**Background**

A cargo operator supplies mountain huts, pylons and building sites that no vehicle can reach. It needs a heavy-lift cargo drone: a battery-powered multirotor that carries slung loads. The operator flies and repairs its own machines, so a bent or worn part must be replaceable with hand tools. It already owns the batteries. Price matters, but lost flying days matter more: this is a middle-priced working machine.

**Goals**

- Lift 160 kg on two packs and 100 kg on four, within a take-off mass of 262 kg.
- Weigh no more than 66 kg without packs.
- Hover at full take-off mass on 41 kW or less.
- Stay controllable after any one motor fails, and land at once.
- Land level at 1.5 m/s with four packs and no cargo, without lasting damage.
- Come apart without tools for a van: no piece over 2.2 x 1.3 x 0.8 m.

**Constraints**

- Turning rotors must stay within a 4 x 4 m pad.
- Packs: 17.1 kg each, 64.8 V nominal, 76.5 V full. They are 480 long, 160 wide and 215 high, or 920 long, 95 wide and 160 high (mm). Each has slotted side plates and a sprung 6 mm locking bolt.
- Cargo hangs on a four-leg sling. Steadying lines pull up to 200 N.
- It works outdoors in rain and dust.
- Ground crew must be able to make the drives live, and cut them, from outside the rotors' reach, without relying on the flight controller.
- About 100 are built a year. The maker is a machining and press-moulding shop. It can't lay up or press carbon fibre, so anything of that kind has to be bought as stock. Tooling must pay for itself at that volume.

**Design reasoning**

**What the masses and failures ask**

At 262 kg the craft weighs 2,570 N. On four corners that is 642 N each. If a corner loses a motor, what remains there must still give about that much. So each corner needs two motors, each able to lift 642 N for a short time.

**Eight rotors on a four-metre pad**

Eight rotors in one plane would waste least power. With 1.6 m propellers, though, their ring would measure 5.8 m across. Four single rotors fit, but one failure drops the craft. I stack the rotors in four coaxial pairs, 1,774 mm apart across and 1,620 mm along. The discs cover 3,374 x 3,220 mm, with 20 mm between front and rear tips.

The blade planes lie 344 mm apart, so the packs can ride between them. A 215 mm pack has 59 mm to the upper plane and 70 mm to the lower. Lower blades cone up toward the packs, so that gap needs a test.

**Drives without gears**

Taking each pair as one disc of 2.0 m², ideal hover power is 7.3 kW a corner, or 29 kW in all. Staying within 41 kW needs 72 % overall efficiency, which is ambitious. Each drive then draws 5.1 kW. If 86 % reaches the shaft at 1,500 rpm, the torque is 28 N m.

A gearbox would allow a smaller motor but adds wear and oil. In a 146 mm outrunner a 22 mm stack would give 27 N m, 55 peak: too little in the heaviest hover, and when a partner is lost, which takes 56. Torque grows with the stack, so I buy 25 mm, rated at 31 N m, 62 peak. Thrust grows with the square of speed, so 321 N at 1,500 rpm becomes 690 N at 2,200. Torque grows likewise, to 60 N m. I size the structure for 690.

Two 6004 bearings stand 42 mm apart. One is held between base and mount and takes thrust both ways, so upright and inverted motors are alike. The other floats on a wave washer.

**Blades that fold**

With blades open, an arm would be 3.4 m long or 1.6 m wide, too big for the van, so they fold. At 2,200 rpm a 0.4 kg blade, its centre about 0.30 m out, pulls 6.4 kN. A hardened 12 mm bush held in the 7075 hub and in a plate above carries this in double shear. The bolt inside takes none of it.

**Arms that come right off**

Arms hinged at their roots would keep their wiring connected, but each hinge would carry about 1 kN m. I run one tube straight across the beam, so equal lift on both sides balances inside it. At the sleeve's end, 1,380 N x 737 mm on a 76.6 x 72 mm carbon tube gives 105 MPa, against a strength of 600. Cast A356 forks split each end into two branches. Their spigots see 1,380 N x 377 mm, or 32 MPa.

Each arm slides sideways into two cradles. A claw closes over each, and a cam lever pulls it shut through disc springs set to 2 kN. The cam stops 8° past centre, and a ball-lock pin secures it. Key pins of 8 and 10 mm keep an arm from going in upside down. Power and signals mate as it seats.

**A beam that stays a closed box**

Two cross arms on one beam leave its sides free for packs and its inside for electrics. A lost motor twists the beam by an estimated 285 N m. An open trough would be too soft, so screwed covers close the three hatches. The shear flow is then 285 N m / (2 x 191 x 197 mm), about 4 N/mm.

Folded 1.5 mm aluminium would weigh much the same as 3 mm phenolic moulding. It needs riveted, sealed seams, and it conducts, with up to 76.5 V inside. I press two shells and a lid in phenolic. In the middle, 2,760 N x 810 mm gives about 24 MPa, even if covers and heat sink carry nothing. The peak at the hatches' 12 mm corners is still to be worked out against the moulding's strength. Phenolic is brittle, so metal bulkheads and saddles take the loads of arms, gear and cargo.

**Power and the stop**

41 kW at 64.8 V is 630 A. Four side sockets of 350 A share it. Each has its own 400 A fuse. Two 600 A switches in parallel feed the plus busbar, and each controller has a 200 A fuse. Inside an arm, two 16 mm² cores with silicone insulation and a signal lead serve each controller. Only the three phase leads run outside.

The switches' enable loop passes through an arming button and a separate radio stop receiver. The button is pressed first. The rail then goes live from the hand unit.

**Gear that is its own spring**

With four packs the craft weighs about 145 kg. Dampers would add seals to service, so the 7075 tubes do the springing. They give an estimated 33 mm under 4 kN a leg. At 1.5 m/s each leg then sees 3.5 kN. The gear beam carries 3.5 kN x 337 mm, or 400 MPa between its windows, and 7075-T6 yields near 500. The windows' 3.2 mm corners see more, so that needs a sum, and perhaps larger radii.

Skids are plain tube in acetal shoes. The shoes stand 3 mm off the floor and take the load once the skid has bent that far.

**Making a hundred a year**

Shells and lid need hot dies, with 0.6° of draft on the beam. Right and left forks share one sand pattern. Saddles, motor mounts and the heat sink are sawn from extrusions. Main and nose bulkheads, brackets, bar plates and busbars are laser-cut. End bulkheads, hubs, arm clamps and catches are milled, and motor bases and leg fittings are turned. Carbon tubes, blades, motors, controllers, connectors and avionics are bought.

**Assembly and repair**

Bulkheads and saddles are bonded into the lower shell, the saddles and nose bulkheads in a jig on a master arm. The deck goes in with its wiring, then the upper shell is bonded on. Cradles, gear, covers and lid follow, and the finished arms go in last.

Two bolts free a pair of blades. Four screws hold a skid, but its feet are glued: one must be cut off to draw it out of the shoes, and a new skid needs new feet. The electrics are reached through the hatches. The deck itself can't come out again.

**Check against the brief**

- Empty mass, 66 kg: missed. The parts add up to about 77 kg, because forks and fittings are metal.
- Payload: missed on two packs. 77 + 34 + 160 is 271 kg, so the 262 kg limit leaves 151 kg. Met on four packs, at 245 kg with 100 kg of cargo. Would the buyer accept both misses, which the thicker arm tubes asked for below make worse, or pay for lighter forks and fittings?
- Hover power: to be tested. The 29 kW above is for sea level. Thin mountain air raises it, and the 244 A below, so both must be recalculated for the highest huts.
- One motor lost: to be tested. The other must give 642 N, which by the same scaling takes 56 N m of its 62 peak. Out of its partner's wash it should need less. It also draws 5.1 kW x 2^1.5, or 14.4 kW. From packs run down to 3.3 V a cell, or 59 V, that is 244 A, which could blow a 150 A fuse. I allow a minute to land, or 120 m at 2 m/s. The 200 A fuse, the controller and the contacts are bought to carry 250 A for that long. The cores warm by about 80 K, from some 80 °C in hover, and their silicone bears 180. The phase leads carry about 215 A in only 10 mm², so they heat twice as fast. They have the same insulation and lie in the rotors' wash. Uncooled, they would warm by 160 K and pass 180 °C from any start above 20, so they must grow to 16 mm² unless a sum of that cooling clears them. How hot they and the motor get in that minute is to be tested.
- Landing: to be tested. Touching down on one skid puts about 10 kN on a gear bar's M8 bolt, enough to bend the 2.5 mm wall under its head. Even a level landing bows the bar and pries on these bolts. So a hardened steel plate, 50 x 34 x 5 mm, is glued into the bar under each head and takes the pull to the side walls. Across its bolt hole, 5 kN x 12 mm gives about 350 MPa, which hardened steel bears. A stone under a foot can bend a skid. Unless the buyer accepts that repair, the skid needs a larger tube.
- Pad: met, 3,374 x 3,220 mm.
- Van: met. An arm is 1,969 mm long, and the body is 1,720 x 1,111 x 719 mm over levers, feet and antennas.
- Packs: to be tested. The catches suit their slots and bolts, but the blades' clearance is unproved.
- Sling: met if its hook hangs at least 400 mm below the eyes. At full thrust two eyes alone lift 172 kg each. The legs slant in from 433 mm, so they pull with 172 x 590 / 400, or 254 kg, against 300.
- Steadying lines: the lugs see about 300 MPa, and 420 steel yields near 345 even when annealed. Their rivet nuts are to be tested.
- Rain and dust: gaskets and drains are in place, to be tested. The payload socket isn't sealed, and needs a sealed type or a cap.
- Separate stop: met in the circuit, to be proved on the ground.
- Repair with hand tools: met for blades and gear. A motor unscrews, but its phase leads have no joint in the model, so they need plugs. Missed for the bonded beam with its deck, and for an arm's glued tubes and forks. I have these stocked as one bonded spare arm. Would the operator keep a spare beam too?
- Price: not costed, nor whether the dies pay for themselves at a hundred a year. Both sums must come before release.

The arms' first bending mode is estimated at 20 Hz, under the hover speed of 25. The rotors are balanced, and the controllers run them through it quickly. But at 262 x (20 / 25)², or 168 kg, the craft hovers right on it. A hover clear of the arms' own mode is therefore missed. Thicker arm tubes, with slimmer fork spigots to suit their bore, must lift the mode clear of 25 Hz, yet keep it under 2 x 25 x √(111 / 262), or 33 Hz, where the blades pass on two packs without cargo; their wall and mass are to be worked out.

The model that follows doesn't have these tubes and forks yet, and they hold up its release.

design.py (build123d, millimetres) builds the pieces and their assembly, and ends with product, the parts list, where each made piece names the folder of its shop programs. Its other words: bodies: what moves as one, the first standing still; joins: how the copies of a body hold; joints: a tree, each at 0 in the pose drawn; stops: copies that meet at the end of a range; cables: drawn only; order: each copy with the way it comes from, and how far; show: about six seconds of the product at work; carries: the load of its use; yearly: how many are made in a year; spec: the ratings, loads, sizes and flows of such a product; drives: what moves each axis; tools: tool points with their payload; balances: it walks, flies, swims or balances. Part 1 of 5:

FILE: design.py
import math
from collections import namedtuple
from functools import cache

from build123d import *


SIDES = (-1, 1)
UP, DOWN = (Align.CENTER, Align.CENTER, Align.MIN), (Align.CENTER, Align.CENTER, Align.MAX)
PX, NX, PY, NY, PZ, NZ = (1, 0, 0), (-1, 0, 0), (0, 1, 0), (0, -1, 0), (0, 0, 1), (0, 0, -1)
PITCH = {3: 0.5, 4: 0.7, 5: 0.8, 6: 1, 8: 1.25}
CLEAR = {3: 3.4, 4: 4.5, 5: 5.5, 6: 6.6, 8: 9}
CORE = {3: 2.5, 4: 3.3, 5: 4.2, 6: 5, 8: 6.8}
Bore = namedtuple("Bore", "at along d depth kind", defaults=("plain",))  # kind: plain, coned (plain and blind), pointed (reamed and blind), reamed, tapped or blind (tapped)


def polar(radius, angle):
    return radius * math.cos(math.radians(angle)), radius * math.sin(math.radians(angle))


def corners(a, b):
    return [(s * a, t * b) for s in SIDES for t in SIDES]


# Axes
AXIS_X, AXIS_Y, MID_Z = 887, 810, 516  # rotor axes; middle plane of beam and arms

HULL_W, HULL_H, HULL_R = 97, 100, 4.5  # half width, half height, edge radius
KNEE_Y, KNEE_H, END_Y, END_H = 668, 84, 762, 56
WALL, DRAFT, LAP, LIP, BOND = 3, 0.6, 10, 1.5, 0.2  # wall and bonded lap
HATCH_X, HATCH_Y, HATCH_R, HATCHES = 56, 135, 12, (-350, 0, 350)  # three openings under the lid, each shut by a screwed shear cover
LAND_W, LAND_H, LAND_R, HATCH_COVER_T, INSERT_OUT = 20, 1, 8, 2, 13  # the flat land round a hatch, its cover and its line of screws
INSERT_D, INSERT_L, INSERT_HEAD, COVER_HOLE = 6, 8, (10, 2), 4.2  # a cover is screwed down hard on the inserts' heads
GASKET_BAND, GASKET_T = (1, 7), 3  # outward from a hatch; the cover squeezes it to the height of the inserts' heads
GROMMET_D, GROMMET_Y, COAX_D, DRAIN_X, DRAIN_Y = 8, 175, 2.5, 60, (-230, 0, 230)
LID_Y, LID_FLAT_Y, LID_TOP, LID_END, LID_WALL = 535, 230, 129, 106, 2.5
LID_TOP_X, LID_FOOT_X, LID_GAP = 59, 90, 0.8
RECESS_X, RECESS_Y, RECESS_Z = 28, 538, 77  # latch recess
GEAR_Y, CATCH_Y, NOSE_Y, PAD_Z = 205, 433, 682, 102  # stations of the bulkheads; belly pads
BULKHEAD_T, NOSE_T, BAY_X, DECK_Z, BAY_TOP = 12, 10, 78, -72, (86, 46)
RAIL_W, RAIL_H, RAIL_L, RAIL_Z = 12, 9, 92, (-36, 36)
CATCH_Z, CATCH_W, CATCH_H, CATCH_NECK, CATCH_FOOT = (-36, -16, 16, 36), 20, 15, 10, (42, 9)  # T-rails that hold the packs against the beam
CATCH_BOLT_D = 6.2  # cross hole for the sprung 6 mm bolt of a pack's latch
SOCKET_Y, SOCKET_Z, SOCKET_PITCH, SOCKET_SCREW, HOOD_H, HOOD_T = 592, 37, 11, 26, 8, 2.5
SOCKET_BARREL_D = 16  # holes for the insulating barrels round the 10 mm contacts
BRACKET_Y, BRACKET_X, BRACKET_W, BRACKET_TOP, BRACKET_T = 200, 96, 50, 138, 2
PLATE_X, PLATE_Y, PLATE_T, PLATE_SCREWS = 40, 46, 8, corners(26, 13)
LATCH_Y, LATCH_SCREWS = 599, [(x, y) for x in (-19, 19) for y in (20, 52)]
LATCH_PIVOT_Z, BAIL_PIVOT, BAIL_L, BAIL_X, BAIL_RISE, BAIL_R = 14, (11, 9), 49, 19.5, 14, 2  # the bail rises to the hook, and so pulls the lid down
HOOK_Y, HOOK_T, HOOK_SCREW_X, HOOK_W, HOOK_TIP_W = 520, 1.5, 13, 44, 24
EYE_X, EYE_R, EYE_BOSS, BAR_BOLT_X, DECK_SCREW_X = 22, 12, 25, 60, 37  # the cargo eyes' collars have a full seat on a boss
BUTTON_Y = 718  # on the rear nose, in the lane between the rotor discs

# Arm clamps; y is measured outward from the arm's axis
SLEEVE_R, SLEEVE_STOCK, SLEEVE_WALL, SLEEVE_X = 39.8, 80, 1.5, 150  # ground to h8 from 80 mm tube, so that either arm suits either end
KEY_X, KEY_D, KEY_TIP, KEY_NOSE, KEY_LEAD = 62, {-1: 8, 1: 10}, -66, (8, 2.5), 2.5  # unequal pins: turned over, an arm stops before its contacts meet
CLAMP_X, CLAMP_W, CRADLE_R, CLAW_R = 123, 38, 47, 45
CRADLE_T, CRADLE_Z, CRADLE_BACK, CRADLE_FLOOR = 21, 37, -142, 6
CRADLE_BOLTS = [(y, z) for y in (NOSE_Y - AXIS_Y, -56) for z in (-24, 24)]
CRADLE_DOWELS, CRADLE_DOWEL_D, CRADLE_DOWEL_L = [(CRADLE_BOLTS[0][0], -14), (CRADLE_BOLTS[-1][0], 14)], 6, 20  # into the nose bulkhead and the saddle; they carry the lift
EAR_Y, EAR_Z, EAR_R, EAR_SLOT, EAR_FLOOR, KNUCKLE_W = -10, 55, 8, 9.4, 45.5, 9
LUG_Y, LUG_TOP, BOLT_SLOT, LUG_FLOOR = 7.5, 63, 6.6, 51.5
CAM_PLATE_T, SHIM_T, CAM_PLATE_Z, CAM_SCREW_X = 1.5, 0.5, (48, 61), 13.5  # shims of 0.1 to 1 set each spring stack to its height
STACK_H, STACK_R, CAM_SEAT_R, CAM_SADDLE_H = 4.3, 6.25, 14, 13  # disc springs, 4.8 high when free, clamp with 2 kN through a greased saddle that rides on the bolt
SAFETY_AT, SAFETY_D, SAFETY_OUT, TONGUE_R = (30, -45), 5, 24, 5  # a pin locks the shut lever to the claw, and is parked in the open one
CAM_Y, CAM_R, CAM_THROW, CAM_PAST, LEVER_W, LEVER_T, BARREL_D = 28, 9.5, 1.5, 8, 16, 5, 10
LEVER_OPEN, SADDLE_LIFT, SWING_OPEN, CLAW_OPEN, HEEL_R = 110, 1.47, 165.5, 110, 12
SADDLE_X, SADDLE_BACK, SADDLE_POCKETS = 93.3, -49, ((2.5, 37), (42, 57), (63, 89))
SADDLE_LIP, SADDLE_LIP_X = 8, 89  # two lips locate it in the shells' mouth
SADDLE_WEB, SADDLE_BOSS, SADDLE_RELIEF = -52.5, (8, 30.5), (9, 72)  # back of the web; z of the bosses, and the x between which they are milled away
PLUG_X, PLUG_Z, PLUG_FACE, PLUG_SCREW_X, RECEPTACLE_SEAT, RECEPTACLE_EAR = 26, 10, -44, 33, -50, 14
RECEPTACLE_T, RECEPTACLE_FLANGE, FACE_GAP, FACE_SEAL_T = 3, (68, 38), 2, 3  # the flange shuts the saddle's window, and the face seal parts each pin from the next
FLANGE_SEAL_BAND, FLANGE_SEAL_T, FLANGE_GROOVE = (1.5, 5.5), 1.5, 1  # outward from the receptacle's body
CONTACT_X, CONTACT_Z, CONTACT_D = {"red": 9.5, "black": 19.5}, 5, 6  # a pair for each controller, plus inside and minus outside at both ends

TUBE_R, TUBE_BORE_R, SPIGOT_L, ARM_WALL, LEAD_IN = 38.3, 36, 60, 3.2, 0.8
SPIGOT_WALL, SPIGOT_BLEND, ARM_DRAIN_X, DRAIN_D = 5, 1, 440, 3  # the spigot thickens toward its blended shoulder; the tube drains in front of it
BRANCH_R, BRANCH_Z, CROTCH_X, FORK_END = 30, 48, 639, 653
STUB_X, STUB_END, BRANCH_END, BRANCH_WALL = 654, 710, 915, 1.5  # each branch ends in a stub, on which a motor tube is bonded
DOWEL_D, DOWEL_SEAT, DOWEL_L, FORK_PIN_X, STUB_PIN_X = 4, 3.98, 8, 480, 685  # flush glass-fibre pins clock the forks and the motor tubes while they are bonded
FORK_ROWS = ((510, TUBE_R, 38.6), (526, 38.3, 39.5), (542, 37.6, 43), (558, 36, 52), (574, 33.8, 67), (590, 32, 76.5),
             (606, 31.2, 79), (622, 31, 79), (638, 31, 79), (FORK_END, 31, 79))  # x, half width, half height
SPOUT_X, SPOUT_D, TIE_X, TIE_T, TIE_R = 634, 20, 809, 12, 35

# Drives; z is measured from the branch's axis, away from the other motor
MOUNT_X, MOUNT_R, MOUNT_TOP, MOUNT_WING, MOUNT_EAR = (-65, 35), 33, 36, 52, 45
MOUNT_NOTCHES = ((-80, -36), (-15, 15))  # the wings are cut away between their screws
MOUNT_SCREW_X, MOUNT_SCREW_Z, MOUNT_SLIT, MOUNT_EAR_Y = (-52, -15, 22), -38.5, 1, 9
CLOCK_X = -54  # a screw through the mount into the tube keeps the rotor's axis upright
BASE_R, BASE_TOP, COLLAR_R, COLLAR_TOP, TOWER_R, SPOKES, SPOKE_Z = 75, 46, 57, 52, 25, 6, 56
BASE_SCREWS = [polar(51.5, a) for a in (60, 120, 240, 300)]
STATOR_BORE_R, STATOR_R, STATOR_Z, TEETH, POLES = 50, 73, (60, 85), 36, 42
SHAFT_R, BEARING_R, BEARING_W, BEARING_Z = 10, 21, 12, (MOUNT_TOP, 78)  # two 6004 bearings, 42 apart
WAVE_R, WAVE_T, WAVE_H, WELL_R = (17.5, 20.8), 0.5, 2, 18  # the wave washer under the floating bearing; the mount's well, whose rim holds the fixed one
BELL_R, RING_R, RING_Z, CAP_Z, COVER_T, VANES, VENT_H = 80, 77.5, (54, 97), (92, 102), 1, 10, 4
SEAT_R, FLOAT_R, JOURNAL_R = BEARING_R - 0.01, BEARING_R + 0.01, SHAFT_R + 0.005  # fixed seat N7, floating seat G7, journals k5
FLANGE_R, FLANGE_T, PILOT_R, RETAINER_T = 12.5, 3, 6, 5.5
HUB_Z, HUB_T, HUB_R, HUB_SCREWS, PIVOT_Y = CAP_Z[1] + COVER_T, 10, 22, corners(14, 13), 53
STOP_X, STOP_Y, ROOT_T, ROOT_R, WASHER_T, BUSH_R = 16, (23, 31.2), 19, 21, 1.5, 6
ROOT_PLAY, SPRING_SEAT, SPRING_SEAT_R = 0.5, 0.55, 12.7  # a disc spring sets each hinge's friction, 2.2 N m; root and washers vary by 0.2 at most
BUSH_FLANGE, BUSH_SPIGOT = (8.5, 2), 2  # each bush is pressed through the hub from below, and enters the hub plate
HUB_GAP, HUB_PLATE_T = ROOT_T + 2 * WASHER_T + ROOT_PLAY, 8.5
GUARD_OUTLINE = ((84, 52.5), (97.5, 35), (96.5, -10), (91, -20), (66, -39))  # radius, z
GUARD_CHEEK, GUARD_CHEEK_X, GUARD_CHEEK_Z = 2, 45, (-2, 10)  # a raised cheek on each side: height, reach, and its lower edge at both ends
GUARD_CUT, GUARD_SCREW_X, GUARD_SCREW_Z, GUARD_SCREW_Y, GUARD_SEAT = -40, -25, 41, 67, 77
ESC_X, ESC_Y, ESC_Z, ESC_CLAMP_X, ESC_CLAMP_T = (-270, -88), (50, 92), 45, (-227, -127), 8  # both clamps sit on the ground motor tube
ESC_SCREW_Z, STRAP_T, STRAP_W, STRAP_R = 40, 1.5, 10, BRANCH_R + 1.1  # with its ears down on the clamp, the strap squeezes a rubber liner
# Blade rows: distance from the pivot, chord, thickness, pitch angle, lead, rise, fullness
BLADE_NECK = ((24, 41, 18.6, 0, 0, 0, 5), (52, 48, 18, 3, -1, 0, 3.9), (80, 68, 15.5, 12, -4.5, 0, 2.7), (108, 87, 12.8, 18.5, -7, 0, 2.15), (136, 94, 11.5, 20, -7.5, 0, 2))
BLADE_WING = (BLADE_NECK[-1], (290, 84, 8.5, 16, -5, 7, 2), (450, 70, 6.4, 12, -1.3, 13, 2), (610, 53, 4.6, 8.4, 0.3, 15, 2), (747, 27, 2.5, 6, -6, 14.5, 2))
PARKED = (-2, -2.5, -1, 2, -0.5, 0.5, -1, -3.5)
TOE_IN, FOLD_STOP = 1.8, 2.8  # folded blades point this far together; the hub stops them at this angle

BAR_W, BAR_H, BAR_X, TUBE_WALL, PUCK_X, PUCK_R = 40, 20, 217, 2.5, 197, 24.5
BAR_PLATE = (50, 34, 5)  # under the head of each bar bolt: length, width, thickness
PUCK_H, PIN_R, PIN_H, PIN_Z, PIN_PLAY = 32, 14, 22, 11, 0.2  # plug-in spigot, the height of its lock screw and its play a side
PUCK_DOWEL_Y = 13  # two dowels place and clock each socket and spigot
BEAM_WINDOW, LEG_WINDOW, DIAGONAL_W = (33, 21), (38, 28), 4.5  # width of the lattice in the sides, and in the upper and lower walls; of its diagonals
BEAM_S, BEAM_Z, LEG_S, LEG_ANGLE, SHOULDER_X, LEG_L = 45, 324, 50, 44, 226, 372
SHOULDER_BOLTS = ((-21, 1), (27, -11))  # from the shoulder: x, z
SKID_Z, SKID_R, SKID_Y, SKID_WALL = 27, 12.5, 508, 2.5
PLUG_L, LEG_BOLTS, BOSS_R, BOSS_Y, SKID_SCREW_Y = 38, (-28, -10), 16.5, 42, 33
SOLE_X, SOLE_Z = (-36, 17.5), -24  # the shoe at the leg's end, from the skid's axis
PLUG_BORE = (25, 50)  # the plug is hollow
FOOT_L, FOOT_R, FOOT_W = 54, 15.5, 44
LUG_X, LUG_SCREWS, LUG_T = 135, (-12, 12), 3

# Equipment deck
DECK_X, DECK_Y, DECK_T, BUS_W, BUS_T = 70, 445, 3, 20, 4
PLUS_X, MINUS_X, INPUT_X = 56, -60, -18
BRANCH_Y, PACK_MINUS_Y, PLUS_TAP_Y, MINUS_TAP_Y = (245, 301, 357, 413), (100, 160), 100, 40
FUSE_L, FUSE_PITCH, FUSE_TAB, FUSE_BODY, POST_FOOT = 69, 51, 2, (19, 29, 11), 12  # bolt-down links of the MEGA size, each from a busbar's cross head to an insulated post
FUSES = {"Branch": (6, (-16, 8, 32, PLUS_X), 352), "Pack": (8, (-36, -12), 228)}  # thread; x and y of the studs in the cross head
STUD_HEAD = {6: 9, 8: 11}
SWITCH_X, SWITCH_Y, SWITCH_W, SWITCH_L, SWITCH_SCREW_Y = 19, 55, 52, 108, 48
SINK_X, SINK_W, SINK_T, SINK_H, SINK_RIB, FIN_T, FIN_PITCH = 122, 76, 3, 14, 9, 1.6, 8.2
POSTS, POST_L, POST_WASHER, DAMPER_H, TRAY_T, TRAY_FLANGE = corners(36, 168), 50, 0.8, 25, 1.5, 14
BOARD_X, BOARD_T, STANDOFF_H = 23, 1.6, 8
CLIP_H, CLIP_WINDOW, DECK_CLIPS, WALL_CLIPS, WALL_CLIP_Z = 31, (22, 9), ((18, 190), (BOARD_X, 318)), (100, -100, -300), -36  # wire saddles for the command leads
POWER_BOARD, SIGNAL_BOARD = (150, 44, -263), (80, 44, 254)  # length, width, place along the beam
AVIONICS = {"Flight controller": (92, 52, 22, 0, 0), "Satellite receiver": (60, 46, 16, 4, 105), "Radio": (70, 50, 18, 4, -105),
            "Stop receiver": (50, 22, 14, -36, 105)}  # length, width, height, x, y
BELLY = {"Payload socket": (22, 140), "Radio antenna": (22, -140), "Stop antenna": (-39, 135)}
FITTING_D = {"Arming button": 19, "Payload socket": 16, "Radio antenna": 8, "Stop antenna": 8}

LEAN = math.tan(math.radians(DRAFT))
DECK_TOP = DECK_Z + DECK_T
SINK_Z = -HULL_H - BOND / 2
TRAY_Z = DECK_TOP + POST_L + POST_WASHER + DAMPER_H
BAR_Z = MID_Z - PAD_Z - BAR_H / 2
BAR_PLATE_Z = BAR_Z + BAR_H / 2 - TUBE_WALL - BAR_PLATE[2]
SPIGOT_H = BAR_Z - BAR_H / 2 - PUCK_H - BEAM_Z - BEAM_S / 2
LEG_REACH = (BEAM_Z - SKID_Z) / math.sin(math.radians(LEG_ANGLE))
SKID_X = SHOULDER_X + polar(LEG_REACH, LEG_ANGLE)[0]
BLADE_Z = HUB_Z + HUB_T + WASHER_T + ROOT_T / 2


def hull_h(y):
    """Half height of the beam: a crown, then a straight nose."""
    y = abs(y)
    if y <= KNEE_Y:
        return HULL_H - (HULL_H - KNEE_H) * (y / KNEE_Y) ** 2
    return KNEE_H - (KNEE_H - END_H) * (y - KNEE_Y) / (END_Y - KNEE_Y)


def hull_x(z):
    return HULL_W - LEAN * abs(z)


def lid_h(y):
    return LID_TOP - (LID_TOP - LID_END) * (max(abs(y) - LID_FLAT_Y, 0) / (LID_Y - LID_FLAT_Y)) ** 2


def slope(height, y):
    return math.degrees(math.atan(height(y + 0.5) - height(y - 0.5)))


def facing(at, way):
    """The place of a part whose own +z points that way."""
    return Plane(at, z_dir=way).location


def drill(bores):
    """Cuts the bores from the part that is being built; a blind thread runs on as its core hole."""
    tools = []
    for b in bores:
        plane = Plane(b.at, z_dir=b.along)
        tools.append(Solid.make_cylinder(b.d / 2, b.depth + 1, plane.offset(-1)))
        if b.kind == "blind":
            r, end = CORE[b.d] / 2, b.depth + 2 * PITCH[b.d]
            tools += [Solid.make_cylinder(r, end, plane), Solid.make_cone(r, 0, 0.6 * r, plane.offset(end))]
        if b.kind in ("coned", "pointed"):
            tools.append(Solid.make_cone(b.d / 2, 0, 0.3 * b.d, plane.offset(b.depth)))
    add(tools, mode=Mode.SUBTRACT)


def outline(points, plane=Plane.XY):
    with BuildSketch(plane) as sketch:
        Polygon(*points, align=None)
    return sketch.sketch


def symmetric(half):
    return [*half, *[(-x, y) for x, y in reversed(half)]]


def block(half_x, y0, y1, z0, z1, taper=2):
    """A block that narrows from z0 toward z1."""
    with BuildPart() as part:
        with BuildSketch(Plane.XY.offset(z0)):
            with Locations((0, (y0 + y1) / 2)):
                Rectangle(2 * half_x, abs(y1 - y0))
        extrude(amount=z1 - z0, taper=taper)
    return part.part


def turned(points):
    """A solid of revolution about z, from (radius, z) points."""
    with BuildPart() as part:
        revolve(outline(points, Plane.XZ), Axis.Z)
    return part.part


def sector(r0, r1, angle, rib, corner):
    """A window between two spokes of that width, centred on +x."""
    with BuildSketch() as window:
        Circle(r1)
        Circle(r0, mode=Mode.SUBTRACT)
        tip, (x, y) = rib / 2 / math.sin(math.radians(angle / 2)), polar(2 * r1, angle / 2)
        Polygon((tip, 0), (tip + x, -y), (tip + x, y), align=None, mode=Mode.INTERSECT)
        fillet(window.vertices(), corner)
    return window.sketch


# ---------------------------------------------------------------- beam

def hull_section(y, inset):
    with BuildSketch(Plane.XZ.offset(-y)) as section:
        Trapezoid(2 * (HULL_W - inset), hull_h(y) - inset, 90 - DRAFT, align=(Align.CENTER, Align.MIN))
        fillet(section.vertices().group_by(Axis.Y)[-1], HULL_R - inset)
    return section.sketch


@cache
def hull_half(inset):
    """The beam above its parting line; with an inset, the room inside, which runs past the open ends."""
    end = END_Y + 2 * inset
    with BuildPart() as half:
        for stations in ((-KNEE_Y, -KNEE_Y / 2, 0, KNEE_Y / 2, KNEE_Y), (KNEE_Y, end), (-KNEE_Y, -end)):
            loft([hull_section(y, inset) for y in stations])
    return half.part


def hump_section(y, inset):
    """The nose carries the lid's chamfers on to the knee."""
    foot = hull_h(y) - 0.6
    top = foot + (LID_END - hull_h(LID_Y) + 0.6) * (KNEE_Y - y) / (KNEE_Y - LID_Y)
    edge = LID_FOOT_X + 1 - 2 * inset
    shoulder = foot + (top - foot) * 2 * inset / (LID_FOOT_X + 1 - LID_TOP_X)
    return outline(symmetric([(edge + 1, KNEE_H - 20), (edge, shoulder - inset), (LID_TOP_X, top - inset)]), Plane.XZ.offset(-y))


@cache
def upper_form(inset):
    """Outside of the upper shell, or its room: the half beam with a hump and a latch recess at each end."""
    far = KNEE_Y - 10 * inset
    with BuildPart() as hump:
        loft([hump_section(y, inset) for y in (LID_Y - 5, (LID_Y + far) / 2, far)])
        add(block(2 * HULL_W, LID_Y - 1.5 + inset, far + 1, KNEE_H - 30, LID_TOP), mode=Mode.INTERSECT)
    recess = block(RECESS_X + inset, RECESS_Y - inset, END_Y - 20, RECESS_Z - inset, LID_TOP, -2)
    with BuildPart() as form:
        add(hull_half(inset))
        with PolarLocations(0, 2):
            add(hump.part)
            add(recess, mode=Mode.SUBTRACT)
        if not inset:
            with Locations(*COVERS):
                add(land())
    return form.part


@cache
def lower_form():
    """Outside of the lower shell, belly up, with the flat pads for the gear bars."""
    with BuildPart() as form:
        add(hull_half(0))
        with PolarLocations(0, 2):
            add(block(LID_FOOT_X, GEAR_Y - BAR_W / 2 - 3, GEAR_Y + BAR_W / 2 + 3, hull_h(GEAR_Y) - 1.5, PAD_Z, 20))
    return form.part


def hatches():
    with BuildPart() as openings:
        with BuildSketch(Plane.XY.offset(KNEE_H - 10)):
            with Locations(*[(0, y) for y in HATCHES]):
                RectangleRounded(2 * HATCH_X, 2 * HATCH_Y, HATCH_R)
        extrude(amount=LID_TOP - KNEE_H, taper=-1)
    return openings.part


def cover_outline():
    with BuildSketch() as cover:
        RectangleRounded(2 * (HATCH_X + LAND_W), 2 * (HATCH_Y + LAND_W), LAND_R)
    return cover.sketch


def land():
    """A flat seat on the curved crown; it keeps the water that runs along the crown off the gasket."""
    with BuildPart() as seat:
        extrude(Pos(0, 0, -2 - LAND_H) * cover_outline(), 2 + LAND_H, taper=5)
    return seat.part


def belly_window():
    """The switches reach their heat sink through it."""
    with BuildPart() as window:
        with BuildSketch(Plane.XY.offset(HULL_H - 2 * WALL)):
            with Locations((-SWITCH_X, 0)):
                RectangleRounded(SWITCH_W + 2, 2 * SWITCH_Y + SWITCH_L + 2, 4)
        extrude(amount=4 * WALL, taper=-1)
    return window.part


def lap(rebate):
    """The lower shell's two lips, or the rebates that take them."""
    inner, lean = HULL_W - WALL, LEAN * LAP
    if rebate:
        points = [(inner - 2, 0), (inner + LIP + BOND, 0), (inner + LIP + BOND - lean, LAP + 0.3), (inner - 2, LAP + 0.3)]
    else:
        points = [(inner, 0), (inner + lean, -LAP), (inner + LIP - lean, -LAP), (inner + LIP, 0)]
    with BuildPart() as strips:
        for s in SIDES:
            extrude(outline([(s * x, z) for x, z in points], Plane.XZ), END_Y, both=True)
    return strips.part


def side_holes(y, z, d):
    return [Bore((s * (hull_x(z) + 0.2), t * y, z), (-s, 0, 0), d, WALL + 1) for s in SIDES for t in (SIDES if y else (1,))]


def crown(x, y):
    """A place on a shell's own outside, square to it."""
    return Pos(x, y, hull_h(y)) * Rot(slope(hull_h, y), 0, 0)


COVERS = [crown(0, y) * Pos(0, 0, LAND_H) for y in HATCHES]
COVER_SCREWS = [(x * (HATCH_X + INSERT_OUT), y * (HATCH_Y + INSERT_OUT) / 2) for x in (-1, 0, 1) for y in range(-2, 3) if x or abs(y) == 2]


def bore_at(place, d, depth):
    """A plain hole that goes down from that place."""
    return Bore(tuple(place.position), tuple(-Plane(place).z_dir), d, depth)


FITTING_HOLES = [b for y, z, d in [(GEAR_Y, RAIL_Z[1], 4), *[(y, z, 4) for y in (0, CATCH_Y) for z in CATCH_Z[2:]], *[(AXIS_Y + y, z, 6) for y, z in CRADLE_BOLTS if z > 0]]
                 for b in side_holes(y, z, CLEAR[d])]
FITTING_HOLES += [b for y, z in CRADLE_DOWELS for b in side_holes(AXIS_Y + y, abs(z), CLEAR[CRADLE_DOWEL_D]) if b.at[0] * b.at[1] * z > 0]
UPPER_HOLES = [*FITTING_HOLES,
               *[b for s in SIDES for y, d in ((SOCKET_PITCH, SOCKET_BARREL_D), (SOCKET_SCREW, CLEAR[4])) for b in side_holes(SOCKET_Y + s * y, SOCKET_Z, d)],
               *[Bore((x, s * (LATCH_Y + y), RECESS_Z), NZ, CLEAR[4], WALL + 1) for x, y in LATCH_SCREWS for s in SIDES],
               *[bore_at(cover * Pos(x, y), INSERT_D + 0.1, INSERT_L) for cover in COVERS for x, y in COVER_SCREWS],
               *[bore_at(crown(0, s * GROMMET_Y), GROMMET_D, WALL + 1) for s in SIDES],
               Bore((0, BUTTON_Y, hull_h(BUTTON_Y)), (0, *polar(-1, 90 + slope(hull_h, BUTTON_Y))), FITTING_D["Arming button"] + 0.5, WALL + 1)]
LOWER_HOLES = [*FITTING_HOLES,
               *[Bore((x, y, PAD_Z), NZ, CLEAR[8], 8) for x, y in corners(BAR_BOLT_X, GEAR_Y)],
               *[Bore((x, y, hull_h(y) + 0.5), NZ, 2 * EYE_R + 1, WALL + 1.5) for x, y in corners(EYE_X, CATCH_Y)],
               *[Bore((DRAIN_X, y, hull_h(y) + 0.2), NZ, DRAIN_D, WALL + 1) for y in DRAIN_Y],
               *[Bore((-x, y, hull_h(y) + 0.2), NZ, FITTING_D[name] + 0.5, WALL + 1) for name, (x, y) in BELLY.items()]]


def make_lower_shell():
    with BuildPart() as shell:
        add(lower_form())
        add(hull_half(WALL), mode=Mode.SUBTRACT)
        add(belly_window(), mode=Mode.SUBTRACT)
        add(lap(False))
        drill(LOWER_HOLES)
    return shell.part


def make_upper_shell():
    with BuildPart() as shell:
        add(upper_form(0))
        add(upper_form(WALL), mode=Mode.SUBTRACT)
        add(hatches(), mode=Mode.SUBTRACT)
        add(lap(True), mode=Mode.SUBTRACT)
        drill(UPPER_HOLES)
    return shell.part


def make_hatch_cover():
    """It closes the beam's box. Trimming a lost motor twists the beam with 285 N m: 4 N/mm of shear, 2 MPa in the cover and 300 N on a screw."""
    with BuildPart() as cover:
        with BuildSketch():
            add(cover_outline())
            with Locations(*COVER_SCREWS):
                Circle(COVER_HOLE / 2, mode=Mode.SUBTRACT)
        extrude(amount=HATCH_COVER_T)
    return cover.part


def lid_section(y, inset):
    shoulder = hull_h(max(abs(y), LID_FLAT_Y)) + 4
    half = [(LID_FOOT_X + 0.5 - inset, KNEE_H - 10 - inset), (LID_FOOT_X - inset, shoulder - inset / 2), (LID_TOP_X - inset / 3, lid_h(y) - inset)]
    return outline(symmetric(half), Plane.XZ.offset(-y))


@cache
def lid_form(inset):
    """Outside of the lid with the bosses under the brackets, or its room. It is a roof over the covers, which seal the beam."""
    end = LID_Y - LID_GAP - inset
    with BuildPart() as form:
        extrude(lid_section(0, inset), LID_FLAT_Y, both=True)
        for s in SIDES:
            loft([lid_section(s * y, inset) for y in (LID_FLAT_Y, (LID_FLAT_Y + LID_Y) / 2, LID_Y)])
        add(block(2 * HULL_W, -end, end, KNEE_H - 15, LID_TOP + 10, 1), mode=Mode.INTERSECT)
        if not inset:
            with Locations(*[(x, y + s * BRACKET_Y, LID_TOP) for x, y in PLATE_SCREWS for s in SIDES]):
                Cone(6, 5.5, BRACKET_TOP - BRACKET_T - LID_TOP, align=UP)
    return form.part


def lid_lugs():
    """They stand beside the middle cover and keep the lid from sliding sideways."""
    with BuildPart() as lugs:
        with Locations(*corners(HATCH_X + LAND_W + 1.9, GEAR_Y / 2)):
            add(block(1.5, -20, 20, HULL_H + 11, HULL_H + LAND_H + 0.5, 1))
    return lugs.part


HOOK_AT = Pos(0, HOOK_Y, lid_h(HOOK_Y)) * Rot(slope(lid_h, HOOK_Y), 0, 0)
LID_HOLES = [*[Bore((x, y + s * BRACKET_Y, BRACKET_TOP - BRACKET_T), NZ, CLEAR[4], 11) for x, y in PLATE_SCREWS for s in SIDES],
             *[Bore((0, s * BRACKET_Y, LID_TOP), NZ, GROMMET_D, LID_WALL + 1) for s in SIDES],
             *[Bore((x, y, lid_h(y)), (0, *polar(-1, 90 + slope(lid_h, y))), CLEAR[4], LID_WALL + 1) for x, y in corners(HOOK_SCREW_X, HOOK_Y)]]


def make_lid():
    with BuildPart() as lid:
        add(lid_form(0))
        add(lid_form(LID_WALL), mode=Mode.SUBTRACT)
        add(hull_half(0), mode=Mode.SUBTRACT)
        add(lid_lugs())
        drill(LID_HOLES)
    return lid.part


def bulkhead_half(y):
    """Half height of a bulkhead, one bond line under the shell."""
    return hull_h(y + (EYE_BOSS if y == CATCH_Y else BULKHEAD_T) / 2) - WALL - BOND / 2


def bulkhead_holes(y, side_z, foot_x):
    rim = bulkhead_half(y) + DECK_Z
    return [*[Bore((s * (hull_x(z) - WALL - BOND), z, 0), (-s, 0, 0), 4, HULL_W - BAY_X, "tapped") for z in side_z for s in SIDES],
            *[Bore((s * x, -bulkhead_half(y), 0), PY, d, rim, "tapped") for x, d in ((foot_x, 8), (DECK_SCREW_X, 4)) for s in SIDES]]


MAIN_BULKHEAD_HOLES = bulkhead_holes(GEAR_Y, RAIL_Z, BAR_BOLT_X)
END_BULKHEAD_HOLES = bulkhead_holes(CATCH_Y, CATCH_Z, EYE_X)
NOSE_BULKHEAD_HOLES = [Bore((s * (hull_x(z) - WALL - BOND), z, 0), (-s, 0, 0), 6, HULL_W - BAY_X, "tapped") for _, z in CRADLE_BOLTS[:2] for s in SIDES]


def dowel_depth(face_x):
    """The depth of a cradle's dowel in what it is pressed into, whose side lies at that x."""
    return face_x - (HULL_W + CRADLE_FLOOR - CRADLE_DOWEL_L)


NOSE_SIDE = hull_x(CRADLE_DOWELS[0][1]) - WALL - BOND
NOSE_BULKHEAD_HOLES += [Bore((s * NOSE_SIDE, s * CRADLE_DOWELS[0][1], 0), (-s, 0, 0), CRADLE_DOWEL_D - 0.02, dowel_depth(NOSE_SIDE), "pointed") for s in SIDES]


def bulkhead_outline(height):
    edge = hull_x(height) - WALL - BOND
    with BuildSketch() as sketch:
        Polygon(*symmetric([(edge, -height), (HULL_W - WALL - BOND, 0), (edge, height)]), align=None)
        fillet([v for v in sketch.vertices() if abs(v.Y) > 1], 4)
    return sketch.sketch


def open_bulkhead(y):
    """A U-shaped frame, which the crown or a cover closes."""
    with BuildSketch() as frame:
        add(bulkhead_outline(bulkhead_half(y)))
        for half_x, z in ((BAY_X, DECK_Z), BAY_TOP):
            with Locations((0, z)):
                RectangleRounded(2 * half_x, 3 * HULL_H, 7, align=(Align.CENTER, Align.MIN), mode=Mode.SUBTRACT)
    return frame.sketch


def make_main_bulkhead():
    with BuildPart() as frame:
        extrude(open_bulkhead(GEAR_Y), BULKHEAD_T / 2, both=True)
        drill(MAIN_BULKHEAD_HOLES)
    return frame.part


def make_end_bulkhead():
    with BuildPart() as frame:
        extrude(open_bulkhead(CATCH_Y), BULKHEAD_T / 2, both=True)
        with BuildSketch():  # boss for the cargo eyes; half of the cargo on one eye stresses the bar beside it to 40 MPa
            with Locations((0, DECK_Z)):
                Rectangle(2 * EYE_X + EYE_BOSS, bulkhead_half(CATCH_Y) + DECK_Z, align=(Align.CENTER, Align.MAX))
        extrude(amount=EYE_BOSS / 2, both=True)
        drill(END_BULKHEAD_HOLES)
    return frame.part


def make_nose_bulkhead():
    """Its outer face's edge stands on the sloping floor; a notch clears the latch recess."""
    under = RECESS_Z - WALL - BOND
    with BuildPart() as frame:
        with BuildSketch():
            add(bulkhead_outline(hull_h(NOSE_Y + NOSE_T / 2) - WALL - BOND / 2))
            RectangleRounded(2 * BAY_X, 2 * under - 20, 16, mode=Mode.SUBTRACT)
            with Locations((0, under)):
                RectangleRounded(2 * (RECESS_X + WALL + 3), 20, 2, align=(Align.CENTER, Align.MIN), mode=Mode.SUBTRACT)
        extrude(amount=NOSE_T / 2, both=True)
        drill(NOSE_BULKHEAD_HOLES)
    return frame.part


def saddle_section():
    """The extruded section, in y and z about the arm's axis."""
    face, (low, high), mouth = END_Y - AXIS_Y, SADDLE_BOSS, END_H - WALL - BOND / 2
    with BuildSketch() as section:
        half = [(mouth - 3, SADDLE_BACK), (mouth - 3, face - SADDLE_LIP), (mouth - LEAD_IN, face - SADDLE_LIP), (mouth, face - SADDLE_LIP + LEAD_IN),
                (mouth, face), (END_H, face), (END_H, face + 3), (38, -19), (30, -19)]
        Polygon(*[(y, z) for z, y in symmetric(half)], align=None)
        Circle(SLEEVE_R + 0.5, mode=Mode.SUBTRACT)
        with Locations((SADDLE_WEB, 0)):
            Rectangle(SADDLE_BACK - SADDLE_WEB, 2 * high, align=(Align.MIN, Align.CENTER))
        with Locations(*[(CRADLE_BOLTS[-1][0] + 2, s * (low + high) / 2) for s in SIDES]):
            RectangleRounded(17, high - low, 5)
    return section.sketch


def saddle_corners():
    """The lips end short of the shells' round inside corners."""
    with BuildSketch() as reliefs:
        with Locations(*corners(SADDLE_LIP_X + 10, END_H - 2)):
            RectangleRounded(20, 24, 4.2)
    return reliefs.sketch


def saddle_reliefs():
    with BuildSketch() as reliefs:
        with Locations(*[(s * sum(SADDLE_RELIEF) / 2, 0) for s in SIDES]):
            RectangleRounded(SADDLE_RELIEF[1] - SADDLE_RELIEF[0], 2 * SADDLE_BOSS[1] + 14, 6.5)
    return reliefs.sketch


def receptacle_body(margin):
    """The outline of the receptacle's body, so much larger all round."""
    with BuildSketch() as body:
        RectangleRounded(2 * (PLUG_X + margin), 2 * (PLUG_Z + 1 + margin), 4 + margin)
    return body.sketch


def receptacle_flange(margin):
    with BuildSketch() as flange:
        RectangleRounded(*(size + 2 * margin for size in RECEPTACLE_FLANGE), 6 + margin)
        RectangleRounded(RECEPTACLE_EAR + 2 * margin, 2 * (RECEPTACLE_SCREW_Z + margin) + 11, 4 + margin)
    return flange.sketch


def plug_room():
    with BuildSketch() as room:
        RectangleRounded(2 * PLUG_SCREW_X + 15, 2 * PLUG_Z + 6, 4.2)
    return room.sketch


RECEPTACLE_SCREW_Z = CRADLE_BOLTS[-1][1]
SADDLE_END_HOLES = [Bore((s * SADDLE_X, y, z), (-s, 0, 0), 6, 14, "blind") for y, z in CRADLE_BOLTS[2:] for s in SIDES]
SADDLE_END_HOLES += [Bore((s * SADDLE_X, CRADLE_DOWELS[1][0], s * CRADLE_DOWELS[1][1]), (-s, 0, 0), CRADLE_DOWEL_D - 0.02, dowel_depth(SADDLE_X), "pointed") for s in SIDES]
SADDLE_KEY_HOLES = [Bore((s * KEY_X, -SLEEVE_R, 0), NY, d + 0.2, -SADDLE_WEB - SLEEVE_R) for s, d in KEY_D.items()]
SADDLE_SCREW_HOLES = [Bore((0, RECEPTACLE_SEAT, s * RECEPTACLE_SCREW_Z), NY, 4, 8.5, "blind") for s in SIDES]
SADDLE_POCKET_Z, SADDLE_POCKET_H, SADDLE_FLOOR = 46, 13, -44


def make_saddle():
    """It and the nose bulkhead are bonded in a jig that holds them by their dowel holes, on two cradles and a master arm."""
    with BuildPart() as saddle:
        with BuildSketch(Plane.YZ):
            add(saddle_section())
        extrude(amount=SADDLE_X, both=True)
        with BuildSketch(Plane.XZ.offset(-SADDLE_FLOOR)):
            for x0, x1 in SADDLE_POCKETS:
                with Locations(*corners((x0 + x1) / 2, SADDLE_POCKET_Z)):
                    RectangleRounded(x1 - x0, SADDLE_POCKET_H, 4.2)
        extrude(amount=-30, mode=Mode.SUBTRACT)
        extrude(Plane.XZ * plug_room(), -RECEPTACLE_SEAT - RECEPTACLE_T, mode=Mode.SUBTRACT)
        extrude(Plane.XZ * receptacle_flange(0.5), -RECEPTACLE_SEAT, mode=Mode.SUBTRACT)
        extrude(Plane.XZ * receptacle_body(0.5), -RECEPTACLE_BACK, mode=Mode.SUBTRACT)
        extrude(Plane.XZ.offset(-SADDLE_WEB) * saddle_reliefs(), 20, mode=Mode.SUBTRACT)
        extrude(Plane.XZ.offset(AXIS_Y - END_Y) * saddle_corners(), SADDLE_LIP, mode=Mode.SUBTRACT)
        for hole in SADDLE_KEY_HOLES:  # countersinks lead the key pins in
            with Locations(facing(Vector(hole.at) - Vector(0, KEY_LEAD, 0), PY)):
                Cone(hole.d / 2, hole.d / 2 + 2 * KEY_LEAD, 2 * KEY_LEAD, align=UP, mode=Mode.SUBTRACT)
        drill(SADDLE_KEY_HOLES + SADDLE_SCREW_HOLES + SADDLE_END_HOLES)
    return saddle.part


COLLAR_X = (CLAMP_X - CLAMP_W / 2 - HULL_W, CLAMP_X + CLAMP_W / 2 - HULL_W)  # from the cradle's back
CRADLE_HOLES = [*[Bore((y, z, CRADLE_FLOOR), NZ, CLEAR[6], CRADLE_FLOOR) for y, z in CRADLE_BOLTS],
                *[Bore((EAR_Y, s * EAR_Z, COLLAR_X[1]), NZ, 5.98, CLAMP_W, "reamed") for s in SIDES],
                *[Bore((y, z, CRADLE_FLOOR), NZ, CRADLE_DOWEL_D + 0.03, CRADLE_FLOOR, "reamed") for y, z in CRADLE_DOWELS]]


def make_cradle():
    """Side bracket and fixed half of an arm clamp. Its z is the arm's direction; it is alike at top and bottom, so it fits both sides."""
    with BuildSketch() as collar:
        with Locations((EAR_Y, -EAR_Z), (EAR_Y, EAR_Z)):
            Circle(EAR_R)
        ear, ring = polar(EAR_R, 146), polar(CRADLE_R, 146)
        half = [(EAR_Z, EAR_Y + EAR_R), (EAR_Z + ear[1], EAR_Y + ear[0]), (ring[1], ring[0])]
        Polygon(*[(y, z) for z, y in symmetric(half)], align=None)
        Circle(CRADLE_R)
        with Locations((EAR_Y + EAR_R, 0)):
            Rectangle(100, 200, align=(Align.MIN, Align.CENTER), mode=Mode.SUBTRACT)
    with BuildSketch() as plate:
        with Locations((CRADLE_BACK, 0)):
            Rectangle(-CRADLE_BACK - 27, 2 * CRADLE_Z, align=(Align.MIN, Align.CENTER))
        fillet(plate.vertices().group_by(Axis.X)[0], 5)
    with BuildSketch(Plane.XY.offset(COLLAR_X[0])) as web:
        add([collar.sketch, plate.sketch])
        fillet([v for v in web.vertices() if abs(abs(v.Y) - CRADLE_Z) < 0.01 and v.X > -CRADLE_R], 8.5)
    with BuildPart() as cradle:
        extrude(Plane.XY.offset(COLLAR_X[0]) * collar.sketch, CLAMP_W)
        extrude(plate.sketch, COLLAR_X[0])
        extrude(web.sketch, CRADLE_T - COLLAR_X[0])
        Cylinder(SLEEVE_R, 2 * CLAMP_W, align=UP, mode=Mode.SUBTRACT)
        with BuildSketch(Plane.XY.offset(CRADLE_FLOOR)):
            for y0, y1 in ((CRADLE_BACK + 4, -98), (-94, -49)):
                with Locations(((y0 + y1) / 2, 0)):
                    RectangleRounded(y1 - y0, 2 * CRADLE_Z - 8, 6.5)
        extrude(amount=CRADLE_T, mode=Mode.SUBTRACT)
        with Locations(*[(EAR_Y, s * (EAR_FLOOR + 15), CLAMP_X - HULL_W) for s in SIDES]):
            Box(60, 30, EAR_SLOT, mode=Mode.SUBTRACT)
        drill(CRADLE_HOLES)
    return cradle.part


CLAW_HOLES = [Bore((EAR_Y, -EAR_Z, KNUCKLE_W / 2), NZ, 6.03, KNUCKLE_W, "reamed"), Bore((*SAFETY_AT, KNUCKLE_W / 2), NZ, SAFETY_D + 0.3, KNUCKLE_W)]
CAM_SCREW_HOLES = [Bore((LUG_Y, EAR_Z, s * CAM_SCREW_X), NX, 4, LUG_Y - 1, "tapped") for s in SIDES]


def make_claw():
    """Hinged half of an arm clamp; the heel on its knuckle stops it when open, and its tongue takes the safety pin."""
    heel = polar(HEEL_R, CLAW_OPEN + 180 - math.degrees(math.asin((EAR_Z - EAR_FLOOR) / HEEL_R)))
    with BuildPart() as claw:
        with BuildSketch() as band:
            Circle(CLAW_R)
            with Locations((1, 0)):
                Rectangle(LUG_Y - 1, LUG_TOP, align=(Align.MIN, Align.MIN))
                Rectangle(100, 200, align=(Align.MAX, Align.CENTER), mode=Mode.SUBTRACT)
            fillet(band.vertices().sort_by_distance((LUG_Y, CLAW_R))[0], 4.2)
            fillet(band.vertices().group_by(Axis.Y)[-1], 2)
        extrude(amount=CLAMP_W / 2, both=True)
        with BuildSketch() as knuckle:
            with Locations((EAR_Y, -EAR_Z)):
                Circle(EAR_R)
                Polygon(polar(EAR_R, 190), heel, polar(EAR_R, 285), align=None)
            toe, root = polar(EAR_R, 287), polar(CLAW_R, -44)
            tongue = [Vector(SAFETY_AT) + Vector(polar(TONGUE_R, a)) for a in (287, 11)]
            Polygon((EAR_Y + toe[0], toe[1] - EAR_Z), *tongue, root, (1, -SLEEVE_R + 2), (1, -EAR_FLOOR - 1.5), (EAR_Y, EAR_R - EAR_Z), align=None)
            with Locations(SAFETY_AT):
                Circle(TONGUE_R)
            add(band.sketch)
            for corner in ((1, EAR_R - EAR_Z), root):
                fillet(knuckle.vertices().sort_by_distance(corner)[0], 4.2)
        extrude(amount=KNUCKLE_W / 2, both=True)
        Cylinder(SLEEVE_R, 2 * CLAMP_W, mode=Mode.SUBTRACT)
        extrude(outline([(0, 0), polar(SLEEVE_R, 76), (0, SLEEVE_R / math.sin(math.radians(76)))]), CLAMP_W, both=True, mode=Mode.SUBTRACT)  # relief for the swing
        with Locations((0, LUG_FLOOR + 15)):
            Box(60, 30, BOLT_SLOT, mode=Mode.SUBTRACT)
        drill(CLAW_HOLES + CAM_SCREW_HOLES)
    return claw.part


def cam_seat(thickness):
    """A fork round the swing bolt, on the claw's lug; its y points up from the bolt."""
    low, high = (z - EAR_Z for z in CAM_PLATE_Z)
    with BuildPart() as seat:
        with BuildSketch() as fork:
            with Locations((0, (low + high) / 2)):
                Rectangle(CLAMP_W, high - low)
            with Locations((0, LUG_FLOOR - EAR_Z)):
                Rectangle(BOLT_SLOT, high - low, align=(Align.CENTER, Align.MIN), mode=Mode.SUBTRACT)
            fillet(fork.vertices(), 1)
            with GridLocations(2 * CAM_SCREW_X, 0, 2, 1):
                Circle(CLEAR[4] / 2, mode=Mode.SUBTRACT)
        extrude(amount=thickness)
    return seat.part


def make_cam_plate():
    return cam_seat(CAM_PLATE_T)


def make_cam_shim():
    return cam_seat(SHIM_T)


STACK_Y = LUG_Y + SHIM_T + CAM_PLATE_T
CAM_CENTRE = Vector(CAM_Y, EAR_Z) + Vector(polar(CAM_THROW, 180 - CAM_PAST))
CAM_SADDLE_T = 5.5
CAM_SEAT = (CAM_CENTRE.Y - EAR_Z, CAM_CENTRE.X - CAM_R + CAM_SEAT_R - STACK_Y - STACK_H)  # centre of the seat, in the saddle's y and z
CAM_SADDLE_HOLES = [Bore((0, 0, CAM_SADDLE_T), NZ, 6.2, CAM_SADDLE_T)]


def make_cam_saddle():
    """It rides on the swing bolt, so that the cam can't roll up the claw. It is 3.2 thick under the cam, where 2 kN give 215 MPa."""
    with BuildPart() as saddle:
        with BuildSketch(Plane.YZ):
            Rectangle(CAM_SADDLE_H, CAM_SADDLE_T, align=(Align.CENTER, Align.MIN))
            with Locations(CAM_SEAT):
                Circle(CAM_SEAT_R, mode=Mode.SUBTRACT)
        extrude(amount=LEVER_W / 2, both=True)
        drill(CAM_SADDLE_HOLES)
    return saddle.part


LEVER_HOLES = [Bore((CAM_Y, EAR_Z, LEVER_W / 2), NZ, BARREL_D + 0.03, LEVER_W, "reamed"), Bore((*SAFETY_AT, LEVER_W / 2), NZ, SAFETY_D + 0.1, LEVER_W)]
TONGUE_FLOOR = SAFETY_AT[0] + TONGUE_R + 0.6
LEVER_SLOT = Pos(CAM_Y, EAR_Z) * Rot(0, 0, 180 - LEVER_OPEN) * Pos(0, -3)  # floor of the bolt's slot, which stops the open lever

def make_cam_lever():
    """Shut, the cam stands past its dead centre, the lever lies on the claw, and its cheeks lie beside the claw's tongue."""
    outer, cheek, nook = CLAW_R + LEVER_T, [Vector(SAFETY_AT) + Vector(polar(TONGUE_R + 0.5, a)) for a in (143, 190, 240)], (36, -55.5)
    with BuildPart() as lever:
        with BuildSketch() as side:
            with BuildLine():
                ThreePointArc(polar(CLAW_R, 48), (CLAW_R, 0), polar(CLAW_R, -40))
                Line(polar(CLAW_R, -40), cheek[0])
                ThreePointArc(*cheek)
                Polyline(cheek[2], nook, (36, -66), (40.5, -66), polar(outer, -34))
                ThreePointArc(polar(outer, -34), (outer, 0), polar(outer, 24))
                Polyline(polar(outer, 24), (CAM_Y + 7, EAR_Z + 2), (CAM_Y - 1, EAR_Z - 4), polar(CLAW_R, 48))
            make_face()
            with Locations(CAM_CENTRE):
                Circle(CAM_R)
            fillet(side.vertices().group_by(Axis.Y)[0], 2)
            for corner in (nook, (CAM_Y, EAR_Z - 9)):
                fillet(side.vertices().sort_by_distance(corner)[0], 3.2)
        extrude(amount=LEVER_W / 2, both=True)
        with Locations(LEVER_SLOT):
            Box(40, 20, BOLT_SLOT, align=(Align.CENTER, Align.MIN, Align.CENTER), mode=Mode.SUBTRACT)
        with Locations((TONGUE_FLOOR, SAFETY_AT[1])):
            Box(20, 50, EAR_SLOT, align=(Align.MAX, Align.CENTER, Align.CENTER), mode=Mode.SUBTRACT)
        drill(LEVER_HOLES)
    return lever.part


BARREL_L = 24
BARREL_HOLES = [Bore((BARREL_D / 2, 0, 0), NX, 6, BARREL_D, "tapped")]
BARREL_OUTLINE = [(0, -BARREL_L / 2), (4.3, -BARREL_L / 2), (4.99, 0.7 - BARREL_L / 2), (4.99, BARREL_L / 2 - 0.7), (4.3, BARREL_L / 2), (0, BARREL_L / 2)]


def make_barrel_nut():
    with BuildPart() as nut:
        add(turned(BARREL_OUTLINE))
        drill(BARREL_HOLES)
    return nut.part


RAIL_SEAT = 4
RAIL_HOLES = [Bore((z, 0, RAIL_SEAT), NZ, CLEAR[4], RAIL_SEAT) for z in RAIL_Z]
CATCH_HOLES = [Bore((z, 0, RAIL_SEAT), NZ, CLEAR[4], RAIL_SEAT) for z in CATCH_Z]
CATCH_BOLT_HOLES = [Bore((0, RAIL_W / 2, CATCH_NECK / 2), NY, CATCH_BOLT_D, RAIL_W)]
HOOD_HOLES = [*[Bore((s * SOCKET_SCREW, 0, HOOD_T), NZ, CLEAR[4], HOOD_T) for s in SIDES], *[Bore((s * SOCKET_PITCH, 0, HOOD_T), NZ, SOCKET_BARREL_D, HOOD_T) for s in SIDES]]


def make_battery_rail():
    with BuildPart() as rail:
        with BuildSketch():
            SlotOverall(RAIL_L, RAIL_W)
        extrude(amount=RAIL_H)
        with Locations(*[b.at for b in RAIL_HOLES]):
            Cylinder(4, RAIL_H, align=UP, mode=Mode.SUBTRACT)
        drill(RAIL_HOLES)
    return rail.part


def make_battery_catch():
    """A pack's slotted side plate slides down its head until the pack stands on the gear bar, and the pack's bolt snaps into the cross hole; x points up."""
    span, high = CATCH_FOOT
    with BuildPart() as catch:
        for z, width in ((0, RAIL_W), (CATCH_NECK, CATCH_W)):
            with BuildSketch(Plane.XY.offset(z)) as layer:
                RectangleRounded(RAIL_L, width, 4)
                with Locations((-RAIL_L / 2, 0)):
                    RectangleRounded(high, span, 2)
                fillet([v for v in layer.vertices() if abs(v.X + (RAIL_L - high) / 2) < 0.01 and abs(v.Y) < width], 4.2)
            extrude(amount=CATCH_H - z)
        with Locations(*[b.at for b in CATCH_HOLES]):
            Cylinder(4, CATCH_H, align=UP, mode=Mode.SUBTRACT)
        drill(CATCH_HOLES + CATCH_BOLT_HOLES)
    return catch.part


def make_socket_hood():
    with BuildPart() as hood:
        with BuildSketch():
            RectangleRounded(2 * SOCKET_SCREW + 15, 22, 6)
        extrude(amount=HOOD_H)
        with BuildSketch(Plane.XY.offset(HOOD_T)):
            RectangleRounded(2 * SOCKET_SCREW + 11, 18, 4.2)
        extrude(amount=HOOD_H, mode=Mode.SUBTRACT)
        drill(HOOD_HOLES)
    return hood.part


# Edge of the bracket's flanges, from the middle outward: x, and depth under its top
BRACKET_EDGE = [(LID_TOP_X + 0.5, BRACKET_TOP - LID_TOP - 0.2), (LID_FOOT_X + 0.5, BRACKET_TOP - hull_h(LID_FLAT_Y) - 4.2), (BRACKET_X, BRACKET_TOP - hull_h(LID_FLAT_Y) - 4.2)]
BRACKET_HOLES = [*[(x, y, CLEAR[4]) for x, y in PLATE_SCREWS + corners(BRACKET_X - 9, 11)], (0, 0, 10)]


def make_lid_bracket():
    """A channel across the lid; it carries an antenna, and roofs its lead's grommet."""
    with BuildPart() as bracket:
        with BuildSketch(Plane.YZ) as channel:
            for inset, mode in ((0, Mode.ADD), (BRACKET_T, Mode.SUBTRACT)):
                with Locations((0, -inset)):
                    RectangleRounded(BRACKET_W - 2 * inset, 80, 2 * BRACKET_T - inset, align=(Align.CENTER, Align.MAX), mode=mode)
        extrude(amount=BRACKET_X, both=True)
        side = symmetric([*[(x, -depth) for x, depth in BRACKET_EDGE], (BRACKET_X, 0)])
        extrude(outline(side, Plane.XZ), BRACKET_W, both=True, mode=Mode.INTERSECT)
        drill([Bore((x, y, 0), NZ, d, BRACKET_T) for x, y, d in BRACKET_HOLES])
    return bracket.part


ANTENNA_PLATE_HOLES = [*[Bore((x, y, PLATE_T), NZ, 4, PLATE_T, "tapped") for x, y in PLATE_SCREWS], Bore((0, 0, PLATE_T), NZ, 8, PLATE_T, "tapped")]


def antenna_plate_section():
    foot = LID_TOP - BRACKET_TOP + 0.2
    with BuildSketch() as arch:
        Polygon(*symmetric([(BRACKET_W / 2 + 2, 0), (PLATE_Y - 13, 0), (PLATE_Y - 5, foot), (PLATE_Y, foot), (PLATE_Y, -2), (PLATE_Y - 10, PLATE_T)]), align=None)
        fillet(arch.vertices().group_by(Axis.Y)[-1], 8)
    return arch.sketch


def make_antenna_plate():
    with BuildPart() as plate:
        with BuildSketch(Plane.YZ):
            add(antenna_plate_section())
        extrude(amount=PLATE_X, both=True)
        drill(ANTENNA_PLATE_HOLES)
    return plate.part


def bent_strip(start, heading, steps, t, width):
    """A bent strip in the yz plane. It follows its underside: straights (length) and bends (angle, inside radius; positive upward)."""
    under, over, at = [], [], Vector(start)
    for step in steps:
        normal = Vector(polar(1, heading + 90))
        if isinstance(step, tuple):
            angle, inside = step
            reach = inside + t if angle > 0 else -inside
            centre = at + normal * reach
            for edges, r in ((under, reach), (over, reach - t)):
                edges.append(Edge.make_three_point_arc(*[centre - Vector(polar(r, heading + 90 + angle * k / 2)) for k in range(3)]))
            at, heading = under[-1] @ 1, heading + angle
        else:
            end = at + Vector(polar(step, heading))
            under.append(Edge.make_line(at, end))
            over.append(Edge.make_line(at + normal * t, end + normal * t))
            at = end
    ends = [Edge.make_line(under[0] @ 0, over[0] @ 0), Edge.make_line(under[-1] @ 1, over[-1] @ 1)]
    with BuildPart() as strip:
        extrude(Plane.YZ * Face(Wire(under + over + ends)), width / 2, both=True)
    return strip.part


HOOK_TAIL, HOOK_HEAD, HOOK_NOSE, HOOK_CORNER, HOOK_BEND, HOOK_SLOT = 12, 15, 20, 6, 2.5, 7.5
HOOK_LIP = Vector(LATCH_Y, RECESS_Z) + Vector(BAIL_PIVOT) + Vector(polar(BAIL_L + HOOK_BEND - BAIL_R, 180 - BAIL_RISE))  # y and z of the last bend's centre
HOOK_KNEE = Vector(HOOK_Y, lid_h(HOOK_Y)) + Vector(HOOK_NOSE, -HOOK_BEND).rotate(Axis.Z, slope(lid_h, HOOK_Y))  # centre of the first bend
HOOK_STEPS = [HOOK_TAIL + HOOK_NOSE, (-90 - slope(lid_h, HOOK_Y), HOOK_BEND), HOOK_KNEE.Y - HOOK_LIP.Y, (90, HOOK_BEND),
              HOOK_LIP.X - HOOK_KNEE.X - 2 * HOOK_BEND - HOOK_T, (90 + BAIL_RISE, HOOK_BEND), 5]


def make_lid_hook():
    """Hardened; its slots set the stretch of the latch's springs to 3, which the beam's bending changes by 0.25 at most."""
    with BuildPart() as hook:
        add(bent_strip((-HOOK_TAIL, 0), 0, HOOK_STEPS, HOOK_T, HOOK_TIP_W))
        with BuildSketch():
            with Locations((0, (HOOK_HEAD - HOOK_TAIL) / 2)):
                RectangleRounded(HOOK_W, HOOK_HEAD + HOOK_TAIL, HOOK_CORNER)
        extrude(amount=HOOK_T)
        with BuildSketch():
            with GridLocations(2 * HOOK_SCREW_X, 0, 2, 1):
                SlotOverall(HOOK_SLOT, CLEAR[4], rotation=90)
        extrude(amount=HOOK_T, mode=Mode.SUBTRACT)
    return hook.part


LATCH_PLATE_T = 5
LATCH_PLATE_HOLES = [Bore((x, y, LATCH_PLATE_T), NZ, 4, LATCH_PLATE_T, "tapped") for x, y in LATCH_SCREWS]


def make_latch_plate():
    with BuildPart() as plate:
        with BuildSketch():
            with Locations((0, sum(y for _, y in LATCH_SCREWS) / 4)):
                RectangleRounded(52, 46, 6)
        extrude(amount=LATCH_PLATE_T)
        drill(LATCH_PLATE_HOLES)
    return plate.part


# ---------------------------------------------------------------- equipment deck

CROSS_HEADS = {PLUS_X: FUSES["Branch"], INPUT_X: FUSES["Pack"]}
FUSE_STUDS = {kind: [(x, s * y) for s in SIDES for x in xs] for kind, (_, xs, y) in FUSES.items()}
FUSE_POSTS = {kind: [(x, y + math.copysign(FUSE_PITCH, y)) for x, y in studs] for kind, studs in FUSE_STUDS.items()}
BUS_STUDS = {x: [(x, s * y, d) for s in SIDES for d, ys in sizes.items() for y in ys] for x, sizes in (
    (PLUS_X, {8: (SWITCH_Y,)}), (MINUS_X, {6: (*BRANCH_Y, MINUS_TAP_Y), 8: PACK_MINUS_Y}), (INPUT_X, {8: (SWITCH_Y, PLUS_TAP_Y)}))}  # x, y, thread
for bar, (size, xs, y) in CROSS_HEADS.items():
    BUS_STUDS[bar] += [(x, s * y, size) for s in SIDES for x in xs]
BUS_END = {bar: max(y for _, y, _ in studs) for bar, studs in BUS_STUDS.items()}
BUS_POINTS = {size: [(x, y) for studs in BUS_STUDS.values() for x, y, d in studs if d == size] for size in STUD_HEAD}
BUS_SCREWS = [(x, s * y) for x, y in ((PLUS_X, 314), (MINUS_X, 390), (INPUT_X, 190)) for s in SIDES]


def board_holes(board):
    return corners(board[0] / 2 - 4, board[1] / 2 - 4) + [(0, s * (board[1] / 2 - 4)) for s in SIDES if board[0] > 100]


def avionics_holes(name):
    length, width, *_ = AVIONICS[name]
    return [(s * (width / 2 - 6), s * (length / 2 - 6)) for s in SIDES]


STANDOFFS = [(x + BOARD_X, y + board[2]) for board in (POWER_BOARD, SIGNAL_BOARD) for y, x in board_holes(board)]
DECK_SCREWS = corners(DECK_SCREW_X, GEAR_Y) + corners(DECK_SCREW_X, CATCH_Y)
